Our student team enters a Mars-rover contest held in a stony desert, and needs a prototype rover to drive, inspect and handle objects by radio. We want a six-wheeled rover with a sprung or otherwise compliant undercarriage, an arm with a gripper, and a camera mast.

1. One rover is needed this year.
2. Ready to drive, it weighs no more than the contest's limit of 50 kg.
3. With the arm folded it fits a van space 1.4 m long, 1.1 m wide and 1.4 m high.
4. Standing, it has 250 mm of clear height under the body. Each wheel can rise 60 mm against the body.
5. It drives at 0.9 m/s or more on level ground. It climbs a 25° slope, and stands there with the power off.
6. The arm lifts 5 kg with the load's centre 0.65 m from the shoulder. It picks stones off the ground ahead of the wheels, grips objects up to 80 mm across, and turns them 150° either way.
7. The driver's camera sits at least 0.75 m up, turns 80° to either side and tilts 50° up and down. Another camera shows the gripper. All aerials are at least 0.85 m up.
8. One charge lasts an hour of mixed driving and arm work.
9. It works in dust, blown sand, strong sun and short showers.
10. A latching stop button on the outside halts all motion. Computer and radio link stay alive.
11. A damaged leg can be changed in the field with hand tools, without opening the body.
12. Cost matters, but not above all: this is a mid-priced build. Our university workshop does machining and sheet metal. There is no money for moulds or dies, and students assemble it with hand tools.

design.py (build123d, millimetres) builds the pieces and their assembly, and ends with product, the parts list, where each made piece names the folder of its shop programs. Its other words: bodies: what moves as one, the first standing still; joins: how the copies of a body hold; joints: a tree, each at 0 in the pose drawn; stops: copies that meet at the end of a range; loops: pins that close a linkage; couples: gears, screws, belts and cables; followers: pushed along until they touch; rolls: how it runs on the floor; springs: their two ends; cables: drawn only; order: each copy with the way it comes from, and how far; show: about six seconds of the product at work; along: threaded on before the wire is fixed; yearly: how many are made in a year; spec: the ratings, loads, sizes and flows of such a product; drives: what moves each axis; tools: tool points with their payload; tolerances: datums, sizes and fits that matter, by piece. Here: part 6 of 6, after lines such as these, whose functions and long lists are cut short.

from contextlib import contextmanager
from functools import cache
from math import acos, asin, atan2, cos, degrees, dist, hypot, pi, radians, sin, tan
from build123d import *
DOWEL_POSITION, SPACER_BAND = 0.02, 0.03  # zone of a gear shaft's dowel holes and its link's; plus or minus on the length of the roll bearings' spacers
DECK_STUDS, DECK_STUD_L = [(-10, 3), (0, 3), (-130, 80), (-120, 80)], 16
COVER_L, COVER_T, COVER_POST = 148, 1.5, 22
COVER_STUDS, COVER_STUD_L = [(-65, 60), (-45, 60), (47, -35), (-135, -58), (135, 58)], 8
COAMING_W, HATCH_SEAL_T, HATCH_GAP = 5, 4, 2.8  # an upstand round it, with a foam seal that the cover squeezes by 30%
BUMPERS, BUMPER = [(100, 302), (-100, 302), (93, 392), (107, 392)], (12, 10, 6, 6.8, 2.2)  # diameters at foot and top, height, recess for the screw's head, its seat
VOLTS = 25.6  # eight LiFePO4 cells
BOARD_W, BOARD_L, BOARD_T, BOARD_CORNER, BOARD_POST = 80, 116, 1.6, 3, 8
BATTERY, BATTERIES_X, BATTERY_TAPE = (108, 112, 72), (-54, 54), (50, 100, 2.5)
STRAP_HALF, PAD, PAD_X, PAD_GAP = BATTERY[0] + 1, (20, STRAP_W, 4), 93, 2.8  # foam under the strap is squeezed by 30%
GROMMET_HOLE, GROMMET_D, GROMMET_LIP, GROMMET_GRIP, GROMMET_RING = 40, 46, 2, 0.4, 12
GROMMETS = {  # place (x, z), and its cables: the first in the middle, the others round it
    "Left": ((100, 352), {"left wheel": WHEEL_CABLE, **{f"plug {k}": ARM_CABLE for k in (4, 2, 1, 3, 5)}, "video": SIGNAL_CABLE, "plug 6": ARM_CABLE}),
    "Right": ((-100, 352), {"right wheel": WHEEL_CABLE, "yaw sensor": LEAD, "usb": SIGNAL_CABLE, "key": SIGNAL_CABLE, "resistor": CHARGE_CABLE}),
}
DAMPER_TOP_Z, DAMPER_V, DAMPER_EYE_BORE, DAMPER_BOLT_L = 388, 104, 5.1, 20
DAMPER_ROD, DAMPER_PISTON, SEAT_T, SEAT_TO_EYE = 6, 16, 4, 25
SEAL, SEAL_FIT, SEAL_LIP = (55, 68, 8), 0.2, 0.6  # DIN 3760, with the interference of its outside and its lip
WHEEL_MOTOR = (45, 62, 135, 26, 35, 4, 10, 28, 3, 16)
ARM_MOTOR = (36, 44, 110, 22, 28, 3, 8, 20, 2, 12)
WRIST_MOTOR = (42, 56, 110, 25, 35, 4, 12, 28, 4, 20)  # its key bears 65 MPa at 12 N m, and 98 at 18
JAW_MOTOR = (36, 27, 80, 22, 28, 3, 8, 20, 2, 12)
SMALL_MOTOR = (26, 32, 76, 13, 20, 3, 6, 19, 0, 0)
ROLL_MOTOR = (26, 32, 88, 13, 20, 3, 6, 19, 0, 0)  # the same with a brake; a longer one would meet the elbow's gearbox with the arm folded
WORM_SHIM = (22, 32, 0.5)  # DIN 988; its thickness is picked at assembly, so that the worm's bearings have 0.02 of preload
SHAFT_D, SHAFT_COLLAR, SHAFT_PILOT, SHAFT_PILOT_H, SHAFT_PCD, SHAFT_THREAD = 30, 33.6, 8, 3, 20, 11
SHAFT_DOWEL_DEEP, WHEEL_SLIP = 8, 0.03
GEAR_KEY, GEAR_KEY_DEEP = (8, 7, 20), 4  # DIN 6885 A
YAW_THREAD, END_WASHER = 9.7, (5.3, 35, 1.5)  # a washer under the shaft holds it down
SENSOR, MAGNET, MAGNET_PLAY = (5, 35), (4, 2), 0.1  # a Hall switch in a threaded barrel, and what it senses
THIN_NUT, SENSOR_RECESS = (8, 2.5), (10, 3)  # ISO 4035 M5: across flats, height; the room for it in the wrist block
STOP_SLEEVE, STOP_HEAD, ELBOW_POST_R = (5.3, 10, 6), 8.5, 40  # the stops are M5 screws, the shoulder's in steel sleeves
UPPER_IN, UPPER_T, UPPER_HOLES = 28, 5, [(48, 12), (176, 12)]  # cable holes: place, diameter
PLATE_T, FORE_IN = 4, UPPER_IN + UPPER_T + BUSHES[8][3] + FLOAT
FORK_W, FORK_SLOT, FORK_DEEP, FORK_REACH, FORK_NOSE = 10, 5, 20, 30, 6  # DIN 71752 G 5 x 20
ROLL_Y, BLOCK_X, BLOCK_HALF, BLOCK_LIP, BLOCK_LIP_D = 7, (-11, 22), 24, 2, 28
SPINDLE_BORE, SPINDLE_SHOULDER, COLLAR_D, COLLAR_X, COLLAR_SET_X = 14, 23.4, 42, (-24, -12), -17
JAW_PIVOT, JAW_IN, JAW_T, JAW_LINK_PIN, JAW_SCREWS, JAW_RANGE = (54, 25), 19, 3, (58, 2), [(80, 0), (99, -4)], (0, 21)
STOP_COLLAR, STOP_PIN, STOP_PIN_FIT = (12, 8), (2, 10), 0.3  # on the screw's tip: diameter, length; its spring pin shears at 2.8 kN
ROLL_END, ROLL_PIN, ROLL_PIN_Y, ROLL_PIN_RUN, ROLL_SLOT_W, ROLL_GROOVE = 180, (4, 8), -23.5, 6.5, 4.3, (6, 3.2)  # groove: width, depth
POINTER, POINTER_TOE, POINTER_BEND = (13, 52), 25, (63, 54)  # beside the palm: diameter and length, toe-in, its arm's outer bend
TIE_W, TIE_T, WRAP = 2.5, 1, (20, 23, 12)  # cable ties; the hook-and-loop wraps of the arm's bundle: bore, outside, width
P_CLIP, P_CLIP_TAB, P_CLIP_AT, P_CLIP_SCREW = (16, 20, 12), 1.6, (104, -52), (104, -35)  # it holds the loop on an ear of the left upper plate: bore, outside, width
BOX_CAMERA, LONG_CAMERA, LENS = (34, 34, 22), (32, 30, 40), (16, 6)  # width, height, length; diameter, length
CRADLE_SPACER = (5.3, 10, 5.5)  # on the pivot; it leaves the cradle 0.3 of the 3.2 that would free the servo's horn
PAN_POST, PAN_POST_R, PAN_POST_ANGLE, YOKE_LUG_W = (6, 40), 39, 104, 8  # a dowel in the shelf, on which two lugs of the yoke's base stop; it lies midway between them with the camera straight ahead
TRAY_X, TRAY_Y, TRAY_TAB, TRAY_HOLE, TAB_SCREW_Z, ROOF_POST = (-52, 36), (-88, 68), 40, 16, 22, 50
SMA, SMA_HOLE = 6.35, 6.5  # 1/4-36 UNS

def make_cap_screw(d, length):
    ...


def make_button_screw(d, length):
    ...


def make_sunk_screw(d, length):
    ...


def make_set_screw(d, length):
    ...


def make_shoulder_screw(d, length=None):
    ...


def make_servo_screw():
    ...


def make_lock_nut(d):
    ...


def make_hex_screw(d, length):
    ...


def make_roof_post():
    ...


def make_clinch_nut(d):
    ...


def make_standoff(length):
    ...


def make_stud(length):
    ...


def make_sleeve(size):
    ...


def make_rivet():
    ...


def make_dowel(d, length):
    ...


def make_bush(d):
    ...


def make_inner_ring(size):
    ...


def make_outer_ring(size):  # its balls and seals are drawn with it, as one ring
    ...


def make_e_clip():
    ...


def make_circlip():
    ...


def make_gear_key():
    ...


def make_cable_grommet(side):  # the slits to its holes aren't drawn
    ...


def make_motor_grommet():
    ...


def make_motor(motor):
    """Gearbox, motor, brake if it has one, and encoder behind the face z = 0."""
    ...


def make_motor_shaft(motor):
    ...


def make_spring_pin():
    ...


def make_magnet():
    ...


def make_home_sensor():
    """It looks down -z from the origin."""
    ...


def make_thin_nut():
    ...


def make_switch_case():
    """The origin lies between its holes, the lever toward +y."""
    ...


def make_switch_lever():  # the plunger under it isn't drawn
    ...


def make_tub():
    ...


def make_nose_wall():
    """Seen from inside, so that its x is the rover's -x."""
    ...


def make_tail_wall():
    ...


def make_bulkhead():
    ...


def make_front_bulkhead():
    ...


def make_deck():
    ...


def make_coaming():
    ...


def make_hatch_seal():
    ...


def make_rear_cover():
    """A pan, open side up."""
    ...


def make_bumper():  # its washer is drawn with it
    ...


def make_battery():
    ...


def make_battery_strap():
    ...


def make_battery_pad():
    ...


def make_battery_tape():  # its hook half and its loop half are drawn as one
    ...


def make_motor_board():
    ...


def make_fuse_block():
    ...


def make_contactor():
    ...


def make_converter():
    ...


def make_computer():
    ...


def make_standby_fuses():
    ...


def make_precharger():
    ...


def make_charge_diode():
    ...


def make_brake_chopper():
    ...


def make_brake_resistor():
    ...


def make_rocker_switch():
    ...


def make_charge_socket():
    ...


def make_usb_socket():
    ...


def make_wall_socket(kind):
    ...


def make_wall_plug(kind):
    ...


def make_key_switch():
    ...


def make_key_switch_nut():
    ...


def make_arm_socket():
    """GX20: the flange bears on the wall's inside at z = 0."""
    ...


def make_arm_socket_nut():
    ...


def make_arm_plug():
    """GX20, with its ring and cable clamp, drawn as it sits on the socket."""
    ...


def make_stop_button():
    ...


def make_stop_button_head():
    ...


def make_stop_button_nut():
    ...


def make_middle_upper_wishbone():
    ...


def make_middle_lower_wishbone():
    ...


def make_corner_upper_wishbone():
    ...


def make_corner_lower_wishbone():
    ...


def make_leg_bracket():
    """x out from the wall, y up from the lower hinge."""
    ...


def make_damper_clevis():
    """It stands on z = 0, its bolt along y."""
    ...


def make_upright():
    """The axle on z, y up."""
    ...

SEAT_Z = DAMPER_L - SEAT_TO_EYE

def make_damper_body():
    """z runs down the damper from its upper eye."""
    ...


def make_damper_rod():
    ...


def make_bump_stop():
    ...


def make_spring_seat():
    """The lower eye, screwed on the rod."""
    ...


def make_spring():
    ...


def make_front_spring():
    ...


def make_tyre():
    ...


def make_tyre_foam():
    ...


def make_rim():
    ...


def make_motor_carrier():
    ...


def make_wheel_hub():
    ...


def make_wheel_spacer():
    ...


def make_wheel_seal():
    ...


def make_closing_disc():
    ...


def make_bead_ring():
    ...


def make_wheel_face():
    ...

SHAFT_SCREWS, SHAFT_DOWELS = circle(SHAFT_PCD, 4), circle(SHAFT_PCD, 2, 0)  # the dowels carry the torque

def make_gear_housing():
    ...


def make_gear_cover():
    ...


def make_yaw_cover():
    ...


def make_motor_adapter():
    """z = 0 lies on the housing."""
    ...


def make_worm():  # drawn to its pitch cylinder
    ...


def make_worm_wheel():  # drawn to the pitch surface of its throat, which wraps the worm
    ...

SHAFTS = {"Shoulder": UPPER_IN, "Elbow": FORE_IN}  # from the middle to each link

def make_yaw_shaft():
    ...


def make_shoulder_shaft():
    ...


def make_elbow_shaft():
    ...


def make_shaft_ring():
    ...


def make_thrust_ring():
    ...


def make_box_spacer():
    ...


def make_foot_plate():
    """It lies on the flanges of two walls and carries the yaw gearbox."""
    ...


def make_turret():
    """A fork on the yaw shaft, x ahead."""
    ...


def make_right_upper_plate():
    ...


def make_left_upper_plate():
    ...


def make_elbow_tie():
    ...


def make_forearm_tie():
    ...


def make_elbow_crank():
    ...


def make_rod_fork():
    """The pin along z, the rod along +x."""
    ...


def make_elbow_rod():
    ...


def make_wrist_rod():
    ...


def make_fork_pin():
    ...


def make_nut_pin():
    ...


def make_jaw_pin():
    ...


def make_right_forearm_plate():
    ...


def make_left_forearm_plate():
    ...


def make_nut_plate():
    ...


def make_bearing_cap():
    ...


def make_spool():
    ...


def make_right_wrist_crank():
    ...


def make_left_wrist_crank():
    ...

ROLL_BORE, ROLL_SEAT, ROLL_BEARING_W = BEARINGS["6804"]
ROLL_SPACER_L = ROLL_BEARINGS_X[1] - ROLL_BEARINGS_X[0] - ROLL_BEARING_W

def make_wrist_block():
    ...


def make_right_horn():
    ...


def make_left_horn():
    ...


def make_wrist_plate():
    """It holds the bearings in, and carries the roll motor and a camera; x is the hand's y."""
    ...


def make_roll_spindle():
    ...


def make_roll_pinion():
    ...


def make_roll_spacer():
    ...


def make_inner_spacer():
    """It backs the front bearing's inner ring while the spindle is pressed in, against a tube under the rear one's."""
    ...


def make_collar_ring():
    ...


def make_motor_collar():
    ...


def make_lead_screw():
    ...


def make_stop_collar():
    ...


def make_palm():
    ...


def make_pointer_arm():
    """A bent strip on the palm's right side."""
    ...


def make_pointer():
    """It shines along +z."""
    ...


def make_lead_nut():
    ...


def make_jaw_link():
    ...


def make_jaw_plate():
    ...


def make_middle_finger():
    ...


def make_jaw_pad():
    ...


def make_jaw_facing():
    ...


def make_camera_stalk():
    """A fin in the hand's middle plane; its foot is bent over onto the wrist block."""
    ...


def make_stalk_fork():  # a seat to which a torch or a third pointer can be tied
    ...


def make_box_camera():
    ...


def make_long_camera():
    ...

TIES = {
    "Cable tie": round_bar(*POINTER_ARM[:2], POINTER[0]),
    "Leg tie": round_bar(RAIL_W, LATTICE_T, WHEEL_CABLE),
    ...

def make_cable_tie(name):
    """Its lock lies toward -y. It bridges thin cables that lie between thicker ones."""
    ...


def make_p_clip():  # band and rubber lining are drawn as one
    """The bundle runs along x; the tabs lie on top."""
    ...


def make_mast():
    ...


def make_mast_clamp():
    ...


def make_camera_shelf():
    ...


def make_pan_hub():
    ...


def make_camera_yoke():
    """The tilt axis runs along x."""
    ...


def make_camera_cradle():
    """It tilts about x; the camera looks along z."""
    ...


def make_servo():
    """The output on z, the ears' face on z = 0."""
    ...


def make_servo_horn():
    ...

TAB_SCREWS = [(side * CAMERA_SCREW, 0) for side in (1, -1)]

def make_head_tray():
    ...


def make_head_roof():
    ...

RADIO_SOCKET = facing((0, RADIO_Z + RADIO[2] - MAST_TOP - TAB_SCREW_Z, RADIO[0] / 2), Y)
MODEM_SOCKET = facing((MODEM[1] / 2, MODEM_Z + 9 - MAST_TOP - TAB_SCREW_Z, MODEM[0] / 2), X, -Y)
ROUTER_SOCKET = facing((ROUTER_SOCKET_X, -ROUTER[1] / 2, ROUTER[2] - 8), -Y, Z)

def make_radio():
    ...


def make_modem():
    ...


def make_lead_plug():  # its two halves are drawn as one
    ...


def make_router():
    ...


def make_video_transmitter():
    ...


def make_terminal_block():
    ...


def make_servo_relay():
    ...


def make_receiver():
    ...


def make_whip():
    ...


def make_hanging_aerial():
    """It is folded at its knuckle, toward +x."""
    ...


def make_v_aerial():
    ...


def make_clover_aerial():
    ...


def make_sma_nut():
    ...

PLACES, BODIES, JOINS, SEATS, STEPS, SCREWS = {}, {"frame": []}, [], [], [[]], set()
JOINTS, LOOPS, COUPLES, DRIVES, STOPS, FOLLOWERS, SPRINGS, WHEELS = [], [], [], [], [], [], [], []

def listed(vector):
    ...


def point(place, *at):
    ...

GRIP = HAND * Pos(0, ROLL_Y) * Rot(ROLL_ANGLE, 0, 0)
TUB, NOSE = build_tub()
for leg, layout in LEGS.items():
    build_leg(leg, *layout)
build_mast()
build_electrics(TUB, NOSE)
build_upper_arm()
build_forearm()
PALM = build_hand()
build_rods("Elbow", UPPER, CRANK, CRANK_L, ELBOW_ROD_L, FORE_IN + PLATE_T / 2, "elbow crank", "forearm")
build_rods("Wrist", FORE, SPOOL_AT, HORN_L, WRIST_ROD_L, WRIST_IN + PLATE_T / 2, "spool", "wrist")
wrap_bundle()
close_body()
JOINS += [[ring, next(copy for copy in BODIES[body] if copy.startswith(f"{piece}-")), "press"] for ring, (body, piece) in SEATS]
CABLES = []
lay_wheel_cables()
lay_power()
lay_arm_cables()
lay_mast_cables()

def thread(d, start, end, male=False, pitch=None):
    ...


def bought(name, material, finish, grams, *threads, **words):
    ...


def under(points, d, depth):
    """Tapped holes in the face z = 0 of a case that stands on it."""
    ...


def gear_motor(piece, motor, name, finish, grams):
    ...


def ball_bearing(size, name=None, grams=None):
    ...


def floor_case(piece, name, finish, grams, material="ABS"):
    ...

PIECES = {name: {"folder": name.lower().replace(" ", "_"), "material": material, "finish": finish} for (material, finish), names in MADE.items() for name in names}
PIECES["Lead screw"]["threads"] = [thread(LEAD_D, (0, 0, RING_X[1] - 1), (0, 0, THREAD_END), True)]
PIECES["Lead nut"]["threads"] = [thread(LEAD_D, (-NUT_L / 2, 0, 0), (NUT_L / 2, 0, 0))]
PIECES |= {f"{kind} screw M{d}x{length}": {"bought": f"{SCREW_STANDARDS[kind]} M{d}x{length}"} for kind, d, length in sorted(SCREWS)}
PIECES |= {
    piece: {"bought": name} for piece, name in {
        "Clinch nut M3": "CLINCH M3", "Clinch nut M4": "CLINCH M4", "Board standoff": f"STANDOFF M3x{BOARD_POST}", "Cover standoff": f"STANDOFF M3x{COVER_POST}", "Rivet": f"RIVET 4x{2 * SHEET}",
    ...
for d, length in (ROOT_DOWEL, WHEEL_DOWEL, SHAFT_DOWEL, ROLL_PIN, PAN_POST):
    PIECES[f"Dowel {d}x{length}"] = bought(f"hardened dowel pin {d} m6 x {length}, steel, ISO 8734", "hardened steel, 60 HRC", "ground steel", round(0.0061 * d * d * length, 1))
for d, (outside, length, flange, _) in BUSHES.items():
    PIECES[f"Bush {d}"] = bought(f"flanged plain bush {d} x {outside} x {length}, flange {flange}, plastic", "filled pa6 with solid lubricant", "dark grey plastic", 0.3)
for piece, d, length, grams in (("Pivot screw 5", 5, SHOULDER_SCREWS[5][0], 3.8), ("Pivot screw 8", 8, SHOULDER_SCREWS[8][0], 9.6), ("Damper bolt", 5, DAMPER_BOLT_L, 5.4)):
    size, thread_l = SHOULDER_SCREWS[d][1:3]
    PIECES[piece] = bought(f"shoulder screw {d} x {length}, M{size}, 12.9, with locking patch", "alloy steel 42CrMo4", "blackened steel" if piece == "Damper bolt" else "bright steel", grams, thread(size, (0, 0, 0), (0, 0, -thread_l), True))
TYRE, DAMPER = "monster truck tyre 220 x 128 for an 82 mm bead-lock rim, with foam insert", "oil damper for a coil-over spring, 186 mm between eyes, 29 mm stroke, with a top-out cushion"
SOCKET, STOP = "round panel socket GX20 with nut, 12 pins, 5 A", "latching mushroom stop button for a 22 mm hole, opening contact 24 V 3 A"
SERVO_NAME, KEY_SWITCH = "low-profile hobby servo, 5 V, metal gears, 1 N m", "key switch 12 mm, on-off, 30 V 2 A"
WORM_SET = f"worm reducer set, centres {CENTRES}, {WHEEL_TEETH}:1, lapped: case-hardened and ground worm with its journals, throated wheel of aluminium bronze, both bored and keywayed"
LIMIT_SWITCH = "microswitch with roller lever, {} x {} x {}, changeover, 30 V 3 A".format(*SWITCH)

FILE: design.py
PIECES |= {
    **ball_bearing("608"), **ball_bearing("6804"), **ball_bearing("7002", "sealed angular contact ball bearing 7002 AC-2RZ, 15 x 32 x 9", 30),
    **ball_bearing("8x22x11", "sealed double-row angular contact ball bearing 30/8-2RS, 8 x 22 x 11", 20),
    **ball_bearing("6906", "sealed ball bearing 6906-2RS, 30 x 47 x 9", 47), **ball_bearing("6810", "sealed ball bearing 6810-2RS, 50 x 65 x 7", 50),
    **gear_motor("Wheel motor", WHEEL_MOTOR, "planetary gear motor 45 mm, 24 V 150 W, 74:1, 94 rpm, 9.4 N m, open-collector encoder, spring brake 0.1 N m 24 V 4 W", "bright steel", 970),
    **gear_motor("Arm motor", ARM_MOTOR, "planetary gear motor 36 mm, 24 V 70 W, 60 rpm, 6.5 N m, open-collector encoder, spring brake 0.1 N m 24 V 4 W", "blackened steel", 530),
    **gear_motor("Wrist motor", WRIST_MOTOR, "planetary gear motor 42 mm, 24 V 20 W, 1000:1, 5 rpm, 12 N m, open-collector encoder, spring brake 0.03 N m 24 V 3 W", "blackened steel", 640),
    **gear_motor("Jaw motor", JAW_MOTOR, "planetary gear motor 36 mm, short, 24 V 25 W, 200 rpm, 0.9 N m, open-collector encoder", "bright steel", 310),
    **gear_motor("Small motor", SMALL_MOTOR, "planetary gear motor 26 mm, 24 V 10 W, 30 rpm, 1.9 N m, open-collector encoder", "bright steel", 180),
    **gear_motor("Roll motor", ROLL_MOTOR, "planetary gear motor 26 mm, 24 V 10 W, 200:1, 30 rpm, 1.9 N m, open-collector encoder, spring brake 0.015 N m 24 V 2 W", "bright steel", 205),
    "Worm": bought(WORM_SET, "case-hardened steel 16MnCr5, 60 HRC", "ground steel", 175),
    "Worm wheel": bought(WORM_SET, "aluminium bronze CuAl10Fe5Ni5", "bronze", 265),
    "Worm shim": bought("shim ring DIN 988 {} x {} x {}".format(*WORM_SHIM), "steel DC01", "bright steel", 1.7),
    "Stop sleeve": bought("steel spacer sleeve {} x {} x {}".format(*STOP_SLEEVE), "free-cutting steel 11SMnPb30", "zinc steel", 2.7),
    "Cradle spacer": bought("plastic spacer sleeve {} x {} x {}".format(*CRADLE_SPACER), "PA6", "white plastic", 0.4),
    "Spring pin": bought("slotted spring pin ISO 8752 {} x {}".format(*STOP_PIN), "spring steel", "blackened spring steel", 0.15, flexible=True),
    "Limit switch": bought(LIMIT_SWITCH, "PBT-GF30", "#1fa394 plastic", 1.6),
    "Limit switch lever": bought(LIMIT_SWITCH, "stainless spring steel 301", "stainless steel", 0.3),
    "Home sensor": bought("Hall switch in a threaded barrel M{} x {}, 5 V 10 mA, open collector".format(*SENSOR), "stainless steel 303", "stainless steel", 4, thread(SENSOR[0], (0, 0, 0), (0, 0, SENSOR[1]), True)),
    "Laser pointer": bought("laser pointer {} x {}, red, 1 mW, with its own cells and switch".format(*POINTER), "aluminium 6061-T6", "aluminium", 14),
    **{name: bought(f"cable tie {TIE_W} x {200 if 'motor' in name else 100}, nylon", "PA6", "black plastic", 0.4 if "motor" in name else 0.2, flexible=True) for name in TIES},
    "P-clip": bought("rubber-lined P-clip DIN 3016, {0} x {2}, M5".format(*P_CLIP), "steel DC01", "zinc steel", 8),
    "Lead plug": bought("XT30 plug and socket, mated, 15 A", "PA6", "yellow plastic", 2),
    "End washer": bought("large steel washer {} x {} x {}".format(*END_WASHER), "steel DC01", "zinc steel", 11),
    **{f"{colour} wrap": bought(f"hook-and-loop cable tie, {WRAP[2]} wide", "fabric", finish, 1) for colour, finish in (("Yellow", "#e8b51a fabric"), ("Blue", "#2438b8 fabric"))},
    "Bumper": bought("screw-on rubber foot {0} x {2}, with a steel washer".format(*BUMPER), "rubber EPDM", "black rubber", 0.8),
    "Servo": bought(SERVO_NAME, "ABS", "black plastic", 43),
    "Servo horn": bought(SERVO_NAME, "PA6", "black plastic", 2),
    "Tyre": bought(TYRE, "rubber NR", "black rubber", 760),
    "Tyre foam": bought(TYRE, "foam", "grey foam", 110),
    "Wheel seal": bought("rotary shaft seal {} x {} x {}, type AS with dust lip, nbr".format(*SEAL), "rubber NBR", "black rubber", 22),
    "Circlip": bought("shaft circlip DIN 471 50 x 2, groove 47 x 2.15", "spring steel", "blackened spring steel", 10, flexible=True),
    "Damper body": bought(DAMPER, "aluminium 6061-T6", "aluminium", 95),
    "Damper rod": bought(DAMPER, "steel C45", "chrome", 15, thread(DAMPER_ROD, (0, 0, SEAT_Z), (0, 0, SEAT_Z + 10), True)),
    "Spring seat": bought("damper eye with spring seat, M6, 5 mm bore", "aluminium 6061-T6", "aluminium", 16, thread(DAMPER_ROD, (0, 0, SEAT_Z), (0, 0, SEAT_Z + 11))),
    "Bump stop": bought("bump stop for a 6 mm damper rod", "rubber NBR", "black rubber", 2),
    "Gear key": bought("parallel key DIN6885 A {} x {} x {}, steel C45".format(*GEAR_KEY), "steel C45", "bright steel", 8),
    "Rod fork": bought("fork end DIN 71752 G 5 x 20, M5", "free-cutting steel 11SMnPb30", "zinc steel", 13, thread(5, (FORK_DEEP, 0, 0), (FORK_REACH, 0, 0))),
    "Left-hand rod fork": bought("fork end DIN 71752 G 5 x 20, M5 left-hand", "free-cutting steel 11SMnPb30", "zinc steel", 13, thread(5, (FORK_DEEP, 0, 0), (FORK_REACH, 0, 0)) | {"left": True}),
    "Left-hand rod nut": bought("thin hexagon nut M5 left-hand, {} across flats, {} high".format(*THIN_NUT), "steel", "zinc steel", 0.7, thread(5, (0, 0, 0), (0, 0, THIN_NUT[1])) | {"left": True}),

    "Roof post": bought(f"hexagon standoff M3 x {ROOF_POST}, female-female, 5.5 across flats, aluminium", "aluminium 6061-T6", "aluminium", 3, thread(3, (0, 0, 0), (0, 0, 8)), thread(3, (0, 0, ROOF_POST), (0, 0, ROOF_POST - 8))),
    "Motor grommet": bought(f"push-in grommet with a barb, bore 35, for a {GROMMET_HOLE} mm hole in 2 mm sheet", "rubber EPDM", "black rubber", 3.5),
    **{f"{side} grommet": bought(f"slit push-in grommet for {len(cables)} cables, for a {GROMMET_HOLE} mm hole in 2 mm sheet", "rubber EPDM", "black rubber", 10) for side, (_, cables) in GROMMETS.items()},
    "Hatch seal": bought(f"self-adhesive closed-cell foam strip {COAMING_W} x {HATCH_SEAL_T}, EPDM", "foam", "black foam", 2),
    **{
        f"{kind} {part}": bought(name.format(contacts), "PA6", finish, grams)
        for kind, contacts, finish in (("Wheel", "2 contacts 20 A and 6 contacts 3 A", "red plastic"), ("Mast", "25 contacts 3 A", "black plastic"))
        for part, name, grams in (("socket", "sealed snap-in panel socket with side outlet, {}", 6), ("plug", "sealed, keyed and latching cable plug with strain relief, {}", 5))
    },
    "Battery": bought("LiFePO4 battery pack 25.6 V 6.4 Ah, 60 A, with fuse, protection board and thermistor", "PVC", "blue plastic", 1550),
    "Battery tape": bought("self-adhesive hook-and-loop tape {} x {} x {}, both halves".format(*BATTERY_TAPE), "PA6", "black plastic", 4),
    "Battery pad": bought("self-adhesive foam strip {} x {} x {}, EPDM".format(*PAD), "foam", "black foam", 1),
    **floor_case("Fuse block", "blade fuse block, 8 ways with minus bar, 32 V 150 A, main fuse 125 A", "black plastic", 190),
    **floor_case("Contactor", "contactor 150 A, coil 24 V 2 W, with suppressor diode", "black plastic", 260),
    **floor_case("Standby fuses", "blade fuse block, 3 ways, 32 V 30 A", "black plastic", 45),
    **floor_case("Precharger", "precharge relay module 24 V, resistor 10 ohm 25 W, closes the contactor after 1 s, with a signal contact", "black plastic", 60),
    **floor_case("Charge diode", "blocking diode module, Schottky, 45 V 20 A", "black aluminium", 25),
    **floor_case("Brake chopper", "shunt regulator module for a 24 V drive rail, switches at 31 V, 20 A", "black aluminium", 60),
    **floor_case("Brake resistor", "sealed aluminium-housed power resistor 2.2 ohm 100 W, with thermal cut-out", "black aluminium", 115, "aluminium 6063-T6"),
    **floor_case("Converter", "DC-DC converter 24 V to 12 V 5 A and 5 V 5 A, with remote on", "aluminium", 190),
    **floor_case("Computer", "single-board computer in a finned case, 5 V 3 A, CAN, Ethernet, USB, three serial ports, video in and out", "black aluminium", 180),
    "Rocker switch": bought("rocker switch 13 x 19, on-off, 30 V 6 A", "PA6", "red plastic", 5),
    "Charge socket": bought("snap-in charging socket, 2 poles, 30 V 20 A", "PA6", "black plastic", 14),
    "USB socket": bought("snap-in USB A panel socket", "PA6", "black plastic", 6),
    "Key switch": bought(KEY_SWITCH, "zinc", "black paint", 14, thread(12, (0, 0, 0), (0, 0, -22), True, 1)),
    "Key switch nut": bought(KEY_SWITCH, "brass C360", "nickel", 1, thread(12, (0, 0, 0), (0, 0, 2), pitch=1)),
    "Arm socket": bought(SOCKET, "zinc", "nickel", 19.5, thread(20, (0, 0, 0), (0, 0, 13), True, 1)),
    "Arm socket nut": bought(SOCKET, "brass C360", "nickel", 2.4, thread(20, (0, 0, 0), (0, 0, 2), pitch=1)),
    "Arm plug": bought("round cable plug GX20, 12 contacts, 5 A", "zinc", "black paint", 42, thread(20, (0, 0, 4.5), (0, 0, 13), pitch=1)),
    "Stop button": bought(STOP, "PA6", "yellow plastic", 35, thread(22, (0, 0, 0), (0, 0, -13), True, 1)),
    "Stop button head": bought(STOP, "PA6", "red plastic", 12),
    "Stop button nut": bought(STOP, "PA6", "black plastic", 3, thread(22, (0, 0, 0), (0, 0, 6), pitch=1)),
    "Box camera": bought("colour video camera, 34 x 34 x 28, 12 V 1 W", "ABS", "black plastic", 40, *under(TAB_SCREWS, 3, 7)),
    "Long camera": bought(
        "colour video camera, 32 x 30 x 46, 12 V 1.5 W", "ABS", "black plastic", 55, thread(4, (-LONG_CAMERA[0] / 2, 0, LONG_CAMERA[2] / 2), (7 - LONG_CAMERA[0] / 2, 0, LONG_CAMERA[2] / 2)),
        *[thread(3, (0, -LONG_CAMERA[1] / 2, LONG_CAMERA[2] / 2 + x), (0, 7 - LONG_CAMERA[1] / 2, LONG_CAMERA[2] / 2 + x)) for x, _ in TAB_SCREWS],
    ),
    "Long-range transmitter": bought("video transmitter 1.3 GHz, 12 V 4 W", "aluminium 6061-T6", "dark grey paint", 45, *under(TAB_SCREWS, 3, 8)),
    "Video transmitter": bought("video transmitter 5.8 GHz, 12 V 4 W", "aluminium 6061-T6", "dark grey paint", 45, *under(TAB_SCREWS, 3, 8)),
    "Terminal block": bought("distribution terminal block, 3 poles of 10 ways and 10 signal ways, 30 V 10 A", "PA6", "black plastic", 9, *under(TAB_SCREWS, 3, 8)),
    "Servo relay": bought("relay module with adhesive foot, coil 12 V 0.2 W, closing contact 30 V 5 A", "PA6", "black plastic", 10),
    "Satellite receiver": bought("satellite receiver with patch aerial, 5 V 0.3 W", "ABS", "black plastic", 30, *under(TAB_SCREWS, 3, 8)),
    **{
        piece: bought(name, "ABS", finish, grams, *under(TAB_SCREWS, 3, 8), thread(SMA, point(socket), point(socket, 0, 0, 6), True, 0.7))
        for piece, name, finish, grams, socket in (
            ("Radio", "command radio 433 MHz, 12 V 6 W", "dark grey plastic", 130, RADIO_SOCKET), ("Modem", "telemetry modem 2.4 GHz, 12 V 3 W", "white plastic", 60, MODEM_SOCKET),
            ("Router", "wireless router 2.4 GHz, 12 V 4 W", "dark grey plastic", 80, ROUTER_SOCKET),
        )
    },
    "Whip": bought("whip aerial 433 MHz, SMA", "TPU", "black plastic", 14, thread(SMA, (0, 0, 0), (0, 0, 7), pitch=0.7)),
    "Hanging aerial": bought("folding aerial 2.4 GHz, SMA", "ABS", "black plastic", 10, thread(SMA, (0, 0, 0), (0, 0, 7), pitch=0.7)),
    "V aerial": bought("V aerial 1.3 GHz, SMA bulkhead", "brass C360", "#a5c838 plastic", 12, thread(SMA, (0, 0, 0), (0, 0, -9), True, 0.7)),
    "Clover aerial": bought("cloverleaf aerial 5.8 GHz, SMA bulkhead", "brass C360", "#f0561e plastic", 9, thread(SMA, (0, 0, 0), (0, 0, -9), True, 0.7)),
    "SMA nut": bought("SMA bulkhead nut 1/4-36", "brass C360", "brass", 0.5, thread(SMA, (0, 0, 0), (0, 0, 2), pitch=0.7)),
}


def dowel_tolerances(face, pilot, *levels):
    """From the face that seats and from the pilot: the dowel holes on these levels."""
    holes = [{"at": listed((*xy, z)), "size": "H7", "position": DOWEL_POSITION} for z in levels for xy in SHAFT_DOWELS]
    return {"datums": [[0, SHAFT_PCD / 2, face], pilot], "features": holes}


def spacer_tolerances(bore, outside):
    """Its length, from face to face."""
    middle = (bore + outside) / 4
    return {"datums": [[middle, 0, 0]], "features": [{"at": [middle, 0, ROLL_SPACER_L], "place": SPACER_BAND}]}


TOLERANCES = {
    **{link: dowel_tolerances(face, [0, 0, z], z) for link, face, z in (("Right upper plate", 0, UPPER_T / 2), ("Left upper plate", 0, -UPPER_T / 2), ("Elbow crank", -PLATE_T / 2, 0))},
    **{
        f"{axis} shaft": dowel_tolerances(half, [(SHAFT_PILOT - 0.04) / 2, 0, half + SHAFT_PILOT_H / 2], half - SHAFT_DOWEL_DEEP / 2, SHAFT_DOWEL_DEEP / 2 - half)
        for axis, half in SHAFTS.items()
    },
    "Roll spacer": spacer_tolerances(BLOCK_LIP_D, ROLL_SEAT),
    "Inner spacer": spacer_tolerances(ROLL_BORE, SPINDLE_SHOULDER),
}

SHOW_JOINTS = ("roll", "yaw", "shoulder", "elbow", "wrist", "wrist roll", "grip", "pan", "tilt")
SHOW = [
    (1.5, 500, 0, 0, 15, 10, 0, 7.5, -50, -10),
    (1.6, 500, 0, -96, 62, 0, 40, 7.5, -50, 15),
    (0.7, 500, 0, -96, 62, 0, 40, -6, -50, 15),
    (1.4, 500, -50, -35, 75, 45, 40, -6, -85, -30),
    (1.0, 380, -70, -35, 75, 45, 200, -6, 20, -45),
]

if __name__ == "__main__":
    assembly = Compound(children=[
        *[place * make_tub() for place in PLACES["Tub"]],  # Tub
        *[place * make_bulkhead() for place in PLACES["Bulkhead"]],  # Bulkhead
        *[place * make_front_bulkhead() for place in PLACES["Front bulkhead"]],  # Front bulkhead
        *[place * make_tail_wall() for place in PLACES["Tail wall"]],  # Tail wall
        *[place * make_gear_housing() for place in PLACES["Gear housing"]],  # Gear housing
        *[place * make_yaw_shaft() for place in PLACES["Yaw shaft"]],  # Yaw shaft
        *[place * make_shaft_ring() for place in PLACES["Shaft ring"]],  # Shaft ring
        *[place * make_thrust_ring() for place in PLACES["Thrust ring"]],  # Thrust ring
        *[place * make_gear_cover() for place in PLACES["Gear cover"]],  # Gear cover
        *[place * make_yaw_cover() for place in PLACES["Yaw cover"]],  # Yaw cover
        *[place * make_motor_adapter() for place in PLACES["Motor adapter"]],  # Motor adapter
        *[place * make_foot_plate() for place in PLACES["Foot plate"]],  # Foot plate
        *[place * make_nose_wall() for place in PLACES["Nose wall"]],  # Nose wall
        *[place * make_leg_bracket() for place in PLACES["Leg bracket"]],  # Leg bracket
        *[place * make_middle_lower_wishbone() for place in PLACES["Middle lower wishbone"]],  # Middle lower wishbone
        *[place * make_damper_clevis() for place in PLACES["Damper clevis"]],  # Damper clevis
        *[place * make_middle_upper_wishbone() for place in PLACES["Middle upper wishbone"]],  # Middle upper wishbone
        *[place * make_upright() for place in PLACES["Upright"]],  # Upright
        *[place * make_spring() for place in PLACES["Spring"]],  # Spring
        *[place * make_front_spring() for place in PLACES["Front spring"]],  # Front spring
        *[place * make_motor_carrier() for place in PLACES["Motor carrier"]],  # Motor carrier
        *[place * make_rim() for place in PLACES["Rim"]],  # Rim
        *[place * make_wheel_spacer() for place in PLACES["Wheel spacer"]],  # Wheel spacer
        *[place * make_bead_ring() for place in PLACES["Bead ring"]],  # Bead ring
        *[place * make_wheel_hub() for place in PLACES["Wheel hub"]],  # Wheel hub
        *[place * make_closing_disc() for place in PLACES["Closing disc"]],  # Closing disc
        *[place * make_wheel_face() for place in PLACES["Wheel face"]],  # Wheel face
        *[place * make_corner_lower_wishbone() for place in PLACES["Corner lower wishbone"]],  # Corner lower wishbone
        *[place * make_corner_upper_wishbone() for place in PLACES["Corner upper wishbone"]],  # Corner upper wishbone
        *[place * make_mast() for place in PLACES["Mast"]],  # Mast
        *[place * make_mast_clamp() for place in PLACES["Mast clamp"]],  # Mast clamp
        *[place * make_camera_shelf() for place in PLACES["Camera shelf"]],  # Camera shelf
        *[place * make_camera_yoke() for place in PLACES["Camera yoke"]],  # Camera yoke
        *[place * make_pan_hub() for place in PLACES["Pan hub"]],  # Pan hub
        *[place * make_camera_cradle() for place in PLACES["Camera cradle"]],  # Camera cradle
        *[place * make_head_tray() for place in PLACES["Head tray"]],  # Head tray
        *[place * make_head_roof() for place in PLACES["Head roof"]],  # Head roof
        *[place * make_battery_strap() for place in PLACES["Battery strap"]],  # Battery strap
        *[place * make_motor_board() for place in PLACES["Motor board"]],  # Motor board
        *[place * make_turret() for place in PLACES["Turret"]],  # Turret
        *[place * make_shoulder_shaft() for place in PLACES["Shoulder shaft"]],  # Shoulder shaft
        *[place * make_elbow_shaft() for place in PLACES["Elbow shaft"]],  # Elbow shaft
        *[place * make_box_spacer() for place in PLACES["Box spacer"]],  # Box spacer
        *[place * make_right_upper_plate() for place in PLACES["Right upper plate"]],  # Right upper plate
        *[place * make_left_upper_plate() for place in PLACES["Left upper plate"]],  # Left upper plate
        *[place * make_elbow_tie() for place in PLACES["Elbow tie"]],  # Elbow tie
        *[place * make_elbow_crank() for place in PLACES["Elbow crank"]],  # Elbow crank
        *[place * make_right_forearm_plate() for place in PLACES["Right forearm plate"]],  # Right forearm plate
        *[place * make_spool() for place in PLACES["Spool"]],  # Spool
        *[place * make_right_wrist_crank() for place in PLACES["Right wrist crank"]],  # Right wrist crank
        *[place * make_left_wrist_crank() for place in PLACES["Left wrist crank"]],  # Left wrist crank
        *[place * make_forearm_tie() for place in PLACES["Forearm tie"]],  # Forearm tie
        *[place * make_left_forearm_plate() for place in PLACES["Left forearm plate"]],  # Left forearm plate
        *[place * make_bearing_cap() for place in PLACES["Bearing cap"]],  # Bearing cap
        *[place * make_nut_plate() for place in PLACES["Nut plate"]],  # Nut plate
        *[place * make_wrist_block() for place in PLACES["Wrist block"]],  # Wrist block
        *[place * make_roll_spacer() for place in PLACES["Roll spacer"]],  # Roll spacer
        *[place * make_inner_spacer() for place in PLACES["Inner spacer"]],  # Inner spacer
        *[place * make_wrist_plate() for place in PLACES["Wrist plate"]],  # Wrist plate
        *[place * make_roll_pinion() for place in PLACES["Roll pinion"]],  # Roll pinion
        *[place * make_roll_spindle() for place in PLACES["Roll spindle"]],  # Roll spindle
        *[place * make_lead_screw() for place in PLACES["Lead screw"]],  # Lead screw
        *[place * make_collar_ring() for place in PLACES["Collar ring"]],  # Collar ring
        *[place * make_motor_collar() for place in PLACES["Motor collar"]],  # Motor collar
        *[place * make_palm() for place in PLACES["Palm"]],  # Palm
        *[place * make_lead_nut() for place in PLACES["Lead nut"]],  # Lead nut
        *[place * make_stop_collar() for place in PLACES["Stop collar"]],  # Stop collar
        *[place * make_jaw_link() for place in PLACES["Jaw link"]],  # Jaw link
        *[place * make_nut_pin() for place in PLACES["Nut pin"]],  # Nut pin
        *[place * make_jaw_plate() for place in PLACES["Jaw plate"]],  # Jaw plate
        *[place * make_jaw_pad() for place in PLACES["Jaw pad"]],  # Jaw pad
        *[place * make_middle_finger() for place in PLACES["Middle finger"]],  # Middle finger
        *[place * make_jaw_facing() for place in PLACES["Jaw facing"]],  # Jaw facing
        *[place * make_pointer_arm() for place in PLACES["Pointer arm"]],  # Pointer arm
        *[place * make_jaw_pin() for place in PLACES["Jaw pin"]],  # Jaw pin
        *[place * make_right_horn() for place in PLACES["Right horn"]],  # Right horn
        *[place * make_left_horn() for place in PLACES["Left horn"]],  # Left horn
        *[place * make_camera_stalk() for place in PLACES["Camera stalk"]],  # Camera stalk
        *[place * make_stalk_fork() for place in PLACES["Stalk fork"]],  # Stalk fork
        *[place * make_elbow_rod() for place in PLACES["Elbow rod"]],  # Elbow rod
        *[place * make_fork_pin() for place in PLACES["Fork pin"]],  # Fork pin
        *[place * make_wrist_rod() for place in PLACES["Wrist rod"]],  # Wrist rod
        *[place * make_deck() for place in PLACES["Deck"]],  # Deck
        *[place * make_coaming() for place in PLACES["Coaming"]],  # Coaming
        *[place * make_rear_cover() for place in PLACES["Rear cover"]],  # Rear cover
        *[place * make_clinch_nut(3) for place in PLACES["Clinch nut M3"]],  # Clinch nut M3
        *[place * make_clinch_nut(4) for place in PLACES["Clinch nut M4"]],  # Clinch nut M4
        *[place * make_standoff(BOARD_POST) for place in PLACES["Board standoff"]],  # Board standoff
        *[place * make_outer_ring("7002") for place in PLACES["Outer ring 7002"]],  # Outer ring 7002
        *[place * make_inner_ring("7002") for place in PLACES["Inner ring 7002"]],  # Inner ring 7002
        *[place * make_outer_ring("6906") for place in PLACES["Outer ring 6906"]],  # Outer ring 6906
        *[place * make_inner_ring("6906") for place in PLACES["Inner ring 6906"]],  # Inner ring 6906
        *[place * make_dowel(4, 12) for place in PLACES["Dowel 4x12"]],  # Dowel 4x12
        *[place * make_gear_key() for place in PLACES["Gear key"]],  # Gear key
        *[place * make_worm_wheel() for place in PLACES["Worm wheel"]],  # Worm wheel
        *[place * make_worm() for place in PLACES["Worm"]],  # Worm
        *[place * make_sleeve(WORM_SHIM) for place in PLACES["Worm shim"]],  # Worm shim
        *[place * make_sleeve(END_WASHER) for place in PLACES["End washer"]],  # End washer
        *[place * make_magnet() for place in PLACES["Magnet"]],  # Magnet
        *[place * make_home_sensor() for place in PLACES["Home sensor"]],  # Home sensor
        *[place * make_thin_nut() for place in PLACES["Sensor nut"]],  # Sensor nut
        *[place * make_motor(ARM_MOTOR) for place in PLACES["Arm motor"]],  # Arm motor
        *[place * make_motor_shaft(ARM_MOTOR) for place in PLACES["Arm motor shaft"]],  # Arm motor shaft
        *[place * make_rivet() for place in PLACES["Rivet"]],  # Rivet
        *[place * make_motor_grommet() for place in PLACES["Motor grommet"]],  # Motor grommet
        *[place * make_cable_grommet("Left") for place in PLACES["Left grommet"]],  # Left grommet
        *[place * make_cable_grommet("Right") for place in PLACES["Right grommet"]],  # Right grommet
        *[place * make_wall_socket("Wheel") for place in PLACES["Wheel socket"]],  # Wheel socket
        *[place * make_wall_plug("Wheel") for place in PLACES["Wheel plug"]],  # Wheel plug
        *[place * make_wall_socket("Mast") for place in PLACES["Mast socket"]],  # Mast socket
        *[place * make_wall_plug("Mast") for place in PLACES["Mast plug"]],  # Mast plug
        *[place * make_hatch_seal() for place in PLACES["Hatch seal"]],  # Hatch seal
        *[place * make_bush(5) for place in PLACES["Bush 5"]],  # Bush 5
        *[place * make_dowel(5, 20) for place in PLACES["Dowel 5x20"]],  # Dowel 5x20
        *[place * make_bush(4) for place in PLACES["Bush 4"]],  # Bush 4
        *[place * make_dowel(4, 16) for place in PLACES["Dowel 4x16"]],  # Dowel 4x16
        *[place * make_dowel(*ROLL_PIN) for place in PLACES["Dowel 4x8"]],  # Dowel 4x8
        *[place * make_dowel(*PAN_POST) for place in PLACES["Dowel 6x40"]],  # Dowel 6x40
        *[place * make_damper_body() for place in PLACES["Damper body"]],  # Damper body
        *[place * make_damper_rod() for place in PLACES["Damper rod"]],  # Damper rod
        *[place * make_bump_stop() for place in PLACES["Bump stop"]],  # Bump stop
        *[place * make_spring_seat() for place in PLACES["Spring seat"]],  # Spring seat
        *[place * make_shoulder_screw(5, DAMPER_BOLT_L) for place in PLACES["Damper bolt"]],  # Damper bolt
        *[place * make_motor(WHEEL_MOTOR) for place in PLACES["Wheel motor"]],  # Wheel motor
        *[place * make_motor_shaft(WHEEL_MOTOR) for place in PLACES["Wheel motor shaft"]],  # Wheel motor shaft
        *[place * make_outer_ring("6810") for place in PLACES["Outer ring 6810"]],  # Outer ring 6810
        *[place * make_inner_ring("6810") for place in PLACES["Inner ring 6810"]],  # Inner ring 6810
        *[place * make_wheel_seal() for place in PLACES["Wheel seal"]],  # Wheel seal
        *[place * make_tyre() for place in PLACES["Tyre"]],  # Tyre
        *[place * make_tyre_foam() for place in PLACES["Tyre foam"]],  # Tyre foam
        *[place * make_circlip() for place in PLACES["Circlip"]],  # Circlip
        *[place * make_motor(SMALL_MOTOR) for place in PLACES["Small motor"]],  # Small motor
        *[place * make_motor_shaft(SMALL_MOTOR) for place in PLACES["Small motor shaft"]],  # Small motor shaft
        *[place * make_motor(ROLL_MOTOR) for place in PLACES["Roll motor"]],  # Roll motor
        *[place * make_motor_shaft(ROLL_MOTOR) for place in PLACES["Roll motor shaft"]],  # Roll motor shaft
        *[place * make_servo() for place in PLACES["Servo"]],  # Servo
        *[place * make_servo_horn() for place in PLACES["Servo horn"]],  # Servo horn
        *[place * make_servo_screw() for place in PLACES["Servo screw"]],  # Servo screw
        *[place * make_long_camera() for place in PLACES["Long camera"]],  # Long camera
        *[place * make_shoulder_screw(5) for place in PLACES["Pivot screw 5"]],  # Pivot screw 5
        *[place * make_sleeve(CRADLE_SPACER) for place in PLACES["Cradle spacer"]],  # Cradle spacer
        *[place * make_router() for place in PLACES["Router"]],  # Router
        *[place * make_radio() for place in PLACES["Radio"]],  # Radio
        *[place * make_modem() for place in PLACES["Modem"]],  # Modem
        *[place * make_box_camera() for place in PLACES["Box camera"]],  # Box camera
        *[place * make_video_transmitter() for place in PLACES["Long-range transmitter"]],  # Long-range transmitter
        *[place * make_video_transmitter() for place in PLACES["Video transmitter"]],  # Video transmitter
        *[place * make_terminal_block() for place in PLACES["Terminal block"]],  # Terminal block
        *[place * make_servo_relay() for place in PLACES["Servo relay"]],  # Servo relay
        *[place * make_receiver() for place in PLACES["Satellite receiver"]],  # Satellite receiver
        *[place * make_roof_post() for place in PLACES["Roof post"]],  # Roof post
        *[place * make_v_aerial() for place in PLACES["V aerial"]],  # V aerial
        *[place * make_clover_aerial() for place in PLACES["Clover aerial"]],  # Clover aerial
        *[place * make_sma_nut() for place in PLACES["SMA nut"]],  # SMA nut
        *[place * make_whip() for place in PLACES["Whip"]],  # Whip
        *[place * make_hanging_aerial() for place in PLACES["Hanging aerial"]],  # Hanging aerial
        *[place * make_battery_tape() for place in PLACES["Battery tape"]],  # Battery tape
        *[place * make_battery() for place in PLACES["Battery"]],  # Battery
        *[place * make_battery_pad() for place in PLACES["Battery pad"]],  # Battery pad
        *[place * make_fuse_block() for place in PLACES["Fuse block"]],  # Fuse block
        *[place * make_contactor() for place in PLACES["Contactor"]],  # Contactor
        *[place * make_converter() for place in PLACES["Converter"]],  # Converter
        *[place * make_computer() for place in PLACES["Computer"]],  # Computer
        *[place * make_standby_fuses() for place in PLACES["Standby fuses"]],  # Standby fuses
        *[place * make_precharger() for place in PLACES["Precharger"]],  # Precharger
        *[place * make_charge_diode() for place in PLACES["Charge diode"]],  # Charge diode
        *[place * make_brake_chopper() for place in PLACES["Brake chopper"]],  # Brake chopper
        *[place * make_brake_resistor() for place in PLACES["Brake resistor"]],  # Brake resistor
        *[place * make_rocker_switch() for place in PLACES["Rocker switch"]],  # Rocker switch
        *[place * make_charge_socket() for place in PLACES["Charge socket"]],  # Charge socket
        *[place * make_usb_socket() for place in PLACES["USB socket"]],  # USB socket
        *[place * make_bumper() for place in PLACES["Bumper"]],  # Bumper
        *[place * make_key_switch() for place in PLACES["Key switch"]],  # Key switch
        *[place * make_key_switch_nut() for place in PLACES["Key switch nut"]],  # Key switch nut
        *[place * make_arm_socket() for place in PLACES["Arm socket"]],  # Arm socket
        *[place * make_arm_socket_nut() for place in PLACES["Arm socket nut"]],  # Arm socket nut
        *[place * make_arm_plug() for place in PLACES["Arm plug"]],  # Arm plug
        *[place * make_stop_button() for place in PLACES["Stop button"]],  # Stop button
        *[place * make_stop_button_head() for place in PLACES["Stop button head"]],  # Stop button head
        *[place * make_stop_button_nut() for place in PLACES["Stop button nut"]],  # Stop button nut
        *[place * make_sleeve(STOP_SLEEVE) for place in PLACES["Stop sleeve"]],  # Stop sleeve
        *[place * make_switch_case() for place in PLACES["Limit switch"]],  # Limit switch
        *[place * make_switch_lever() for place in PLACES["Limit switch lever"]],  # Limit switch lever
        *[place * make_bush(8) for place in PLACES["Bush 8"]],  # Bush 8
        *[place * make_motor(WRIST_MOTOR) for place in PLACES["Wrist motor"]],  # Wrist motor
        *[place * make_motor_shaft(WRIST_MOTOR) for place in PLACES["Wrist motor shaft"]],  # Wrist motor shaft
        *[place * make_outer_ring("608") for place in PLACES["Outer ring 608"]],  # Outer ring 608
        *[place * make_inner_ring("608") for place in PLACES["Inner ring 608"]],  # Inner ring 608
        *[place * make_shoulder_screw(8) for place in PLACES["Pivot screw 8"]],  # Pivot screw 8
        *[place * make_outer_ring("6804") for place in PLACES["Outer ring 6804"]],  # Outer ring 6804
        *[place * make_inner_ring("6804") for place in PLACES["Inner ring 6804"]],  # Inner ring 6804
        *[place * make_outer_ring("8x22x11") for place in PLACES["Outer ring 8x22x11"]],  # Outer ring 8x22x11
        *[place * make_inner_ring("8x22x11") for place in PLACES["Inner ring 8x22x11"]],  # Inner ring 8x22x11
        *[place * make_lock_nut(8) for place in PLACES["Lock nut M8"]],  # Lock nut M8
        *[place * make_motor(JAW_MOTOR) for place in PLACES["Jaw motor"]],  # Jaw motor
        *[place * make_motor_shaft(JAW_MOTOR) for place in PLACES["Jaw motor shaft"]],  # Jaw motor shaft
        *[place * make_e_clip() for place in PLACES["E-clip"]],  # E-clip
        *[place * make_lock_nut(3) for place in PLACES["Lock nut M3"]],  # Lock nut M3
        *[place * make_spring_pin() for place in PLACES["Spring pin"]],  # Spring pin
        *[place * make_pointer() for place in PLACES["Laser pointer"]],  # Laser pointer
        *[place * make_cable_tie("Cable tie") for place in PLACES["Cable tie"]],  # Cable tie
        *[place * make_cable_tie("Leg tie") for place in PLACES["Leg tie"]],  # Leg tie
        *[place * make_cable_tie("Stalk tie") for place in PLACES["Stalk tie"]],  # Stalk tie
        *[place * make_cable_tie("Roll cable tie") for place in PLACES["Roll cable tie"]],  # Roll cable tie
        *[place * make_cable_tie("Camera cable tie") for place in PLACES["Camera cable tie"]],  # Camera cable tie
        *[place * make_cable_tie("Jaw lead tie") for place in PLACES["Jaw lead tie"]],  # Jaw lead tie
        *[place * make_cable_tie("Shoulder motor tie") for place in PLACES["Shoulder motor tie"]],  # Shoulder motor tie
        *[place * make_cable_tie("Elbow motor tie") for place in PLACES["Elbow motor tie"]],  # Elbow motor tie
        *[place * make_cable_tie("Wrist motor tie") for place in PLACES["Wrist motor tie"]],  # Wrist motor tie
        *[place * make_cable_tie("Roll motor tie") for place in PLACES["Roll motor tie"]],  # Roll motor tie
        *[place * make_p_clip() for place in PLACES["P-clip"]],  # P-clip
        *[place * make_cable_tie("Jaw motor tie") for place in PLACES["Jaw motor tie"]],  # Jaw motor tie
        *[place * make_cable_tie("Modem tie") for place in PLACES["Modem tie"]],  # Modem tie
        *[place * make_lead_plug() for place in PLACES["Lead plug"]],  # Lead plug
        *[place * make_rod_fork() for place in PLACES["Rod fork"]],  # Rod fork
        *[place * make_rod_fork() for place in PLACES["Left-hand rod fork"]],  # Left-hand rod fork
        *[place * make_thin_nut() for place in PLACES["Rod nut"]],  # Rod nut
        *[place * make_thin_nut() for place in PLACES["Left-hand rod nut"]],  # Left-hand rod nut
        *[place * make_standoff(COVER_POST) for place in PLACES["Cover standoff"]],  # Cover standoff
        *[place * make_stud(DECK_STUD_L) for place in PLACES["Deck stud"]],  # Deck stud
        *[place * make_stud(COVER_STUD_L) for place in PLACES["Cover stud"]],  # Cover stud
        *[place * make_sleeve(WRAP) for place in PLACES["Yellow wrap"]],  # Yellow wrap
        *[place * make_sleeve(WRAP) for place in PLACES["Blue wrap"]],  # Blue wrap
        *[place * make_button_screw(3, 6) for place in PLACES["Button screw M3x6"]],  # Button screw M3x6
        *[place * make_button_screw(3, 8) for place in PLACES["Button screw M3x8"]],  # Button screw M3x8
        *[place * make_button_screw(3, 10) for place in PLACES["Button screw M3x10"]],  # Button screw M3x10
        *[place * make_button_screw(4, 6) for place in PLACES["Button screw M4x6"]],  # Button screw M4x6
        *[place * make_button_screw(4, 8) for place in PLACES["Button screw M4x8"]],  # Button screw M4x8
        *[place * make_button_screw(4, 10) for place in PLACES["Button screw M4x10"]],  # Button screw M4x10
        *[place * make_button_screw(4, 16) for place in PLACES["Button screw M4x16"]],  # Button screw M4x16
        *[place * make_button_screw(5, 10) for place in PLACES["Button screw M5x10"]],  # Button screw M5x10
        *[place * make_button_screw(5, 12) for place in PLACES["Button screw M5x12"]],  # Button screw M5x12
        *[place * make_button_screw(5, 14) for place in PLACES["Button screw M5x14"]],  # Button screw M5x14
        *[place * make_button_screw(5, 16) for place in PLACES["Button screw M5x16"]],  # Button screw M5x16
        *[place * make_button_screw(5, 20) for place in PLACES["Button screw M5x20"]],  # Button screw M5x20
        *[place * make_cap_screw(2, 10) for place in PLACES["Cap screw M2x10"]],  # Cap screw M2x10
        *[place * make_cap_screw(2, 14) for place in PLACES["Cap screw M2x14"]],  # Cap screw M2x14
        *[place * make_cap_screw(3, 12) for place in PLACES["Cap screw M3x12"]],  # Cap screw M3x12
        *[place * make_cap_screw(3, 16) for place in PLACES["Cap screw M3x16"]],  # Cap screw M3x16
        *[place * make_cap_screw(3, 20) for place in PLACES["Cap screw M3x20"]],  # Cap screw M3x20
        *[place * make_cap_screw(3, 50) for place in PLACES["Cap screw M3x50"]],  # Cap screw M3x50
        *[place * make_cap_screw(4, 5) for place in PLACES["Cap screw M4x5"]],  # Cap screw M4x5
        *[place * make_cap_screw(4, 14) for place in PLACES["Cap screw M4x14"]],  # Cap screw M4x14
        *[place * make_cap_screw(4, 30) for place in PLACES["Cap screw M4x30"]],  # Cap screw M4x30
        *[place * make_cap_screw(4, 45) for place in PLACES["Cap screw M4x45"]],  # Cap screw M4x45
        *[place * make_cap_screw(5, 6) for place in PLACES["Cap screw M5x6"]],  # Cap screw M5x6
        *[place * make_cap_screw(5, 16) for place in PLACES["Cap screw M5x16"]],  # Cap screw M5x16
        *[place * make_cap_screw(5, 25) for place in PLACES["Cap screw M5x25"]],  # Cap screw M5x25
        *[place * make_hex_screw(4, 10) for place in PLACES["Hex screw M4x10"]],  # Hex screw M4x10

        *[place * make_set_screw(4, 5) for place in PLACES["Set screw M4x5"]],  # Set screw M4x5
        *[place * make_set_screw(4, 8) for place in PLACES["Set screw M4x8"]],  # Set screw M4x8
        *[place * make_set_screw(4, 10) for place in PLACES["Set screw M4x10"]],  # Set screw M4x10
        *[place * make_sunk_screw(3, 10) for place in PLACES["Sunk screw M3x10"]],  # Sunk screw M3x10
        *[place * make_sunk_screw(3, 12) for place in PLACES["Sunk screw M3x12"]],  # Sunk screw M3x12
        *[place * make_sunk_screw(3, 16) for place in PLACES["Sunk screw M3x16"]],  # Sunk screw M3x16
        *[place * make_sunk_screw(4, 10) for place in PLACES["Sunk screw M4x10"]],  # Sunk screw M4x10
        *[place * make_sunk_screw(4, 12) for place in PLACES["Sunk screw M4x12"]],  # Sunk screw M4x12
        *[place * make_sunk_screw(5, 16) for place in PLACES["Sunk screw M5x16"]],  # Sunk screw M5x16
        *[place * make_sunk_screw(5, 25) for place in PLACES["Sunk screw M5x25"]],  # Sunk screw M5x25
    ])

product = {
    "name": "Six-wheeled competition rover",
    "yearly": 1,
    "pieces": PIECES,
    "bodies": BODIES,
    "joins": JOINS,
    "joints": JOINTS,
    "loops": LOOPS,
    "couples": COUPLES,
    "stops": STOPS,
    "followers": FOLLOWERS,
    "springs": SPRINGS,
    "drives": DRIVES,
    "rolls": {"along": [0, -1, 0], "wheels": WHEELS},
    "tools": [{"on": PALM, "at": point(GRIP, JAW_PIVOT[0] + JAW_SCREWS[-1][0], 0), "payload_kg": 5}],
    "cables": CABLES,
    "tolerances": TOLERANCES,
    "order": STEPS[0],
    "show": [{"move": dict(zip(SHOW_JOINTS, pose)), "seconds": seconds} for seconds, *pose in SHOW],
    "spec": {"grams": 40000, "volts": VOLTS},
}
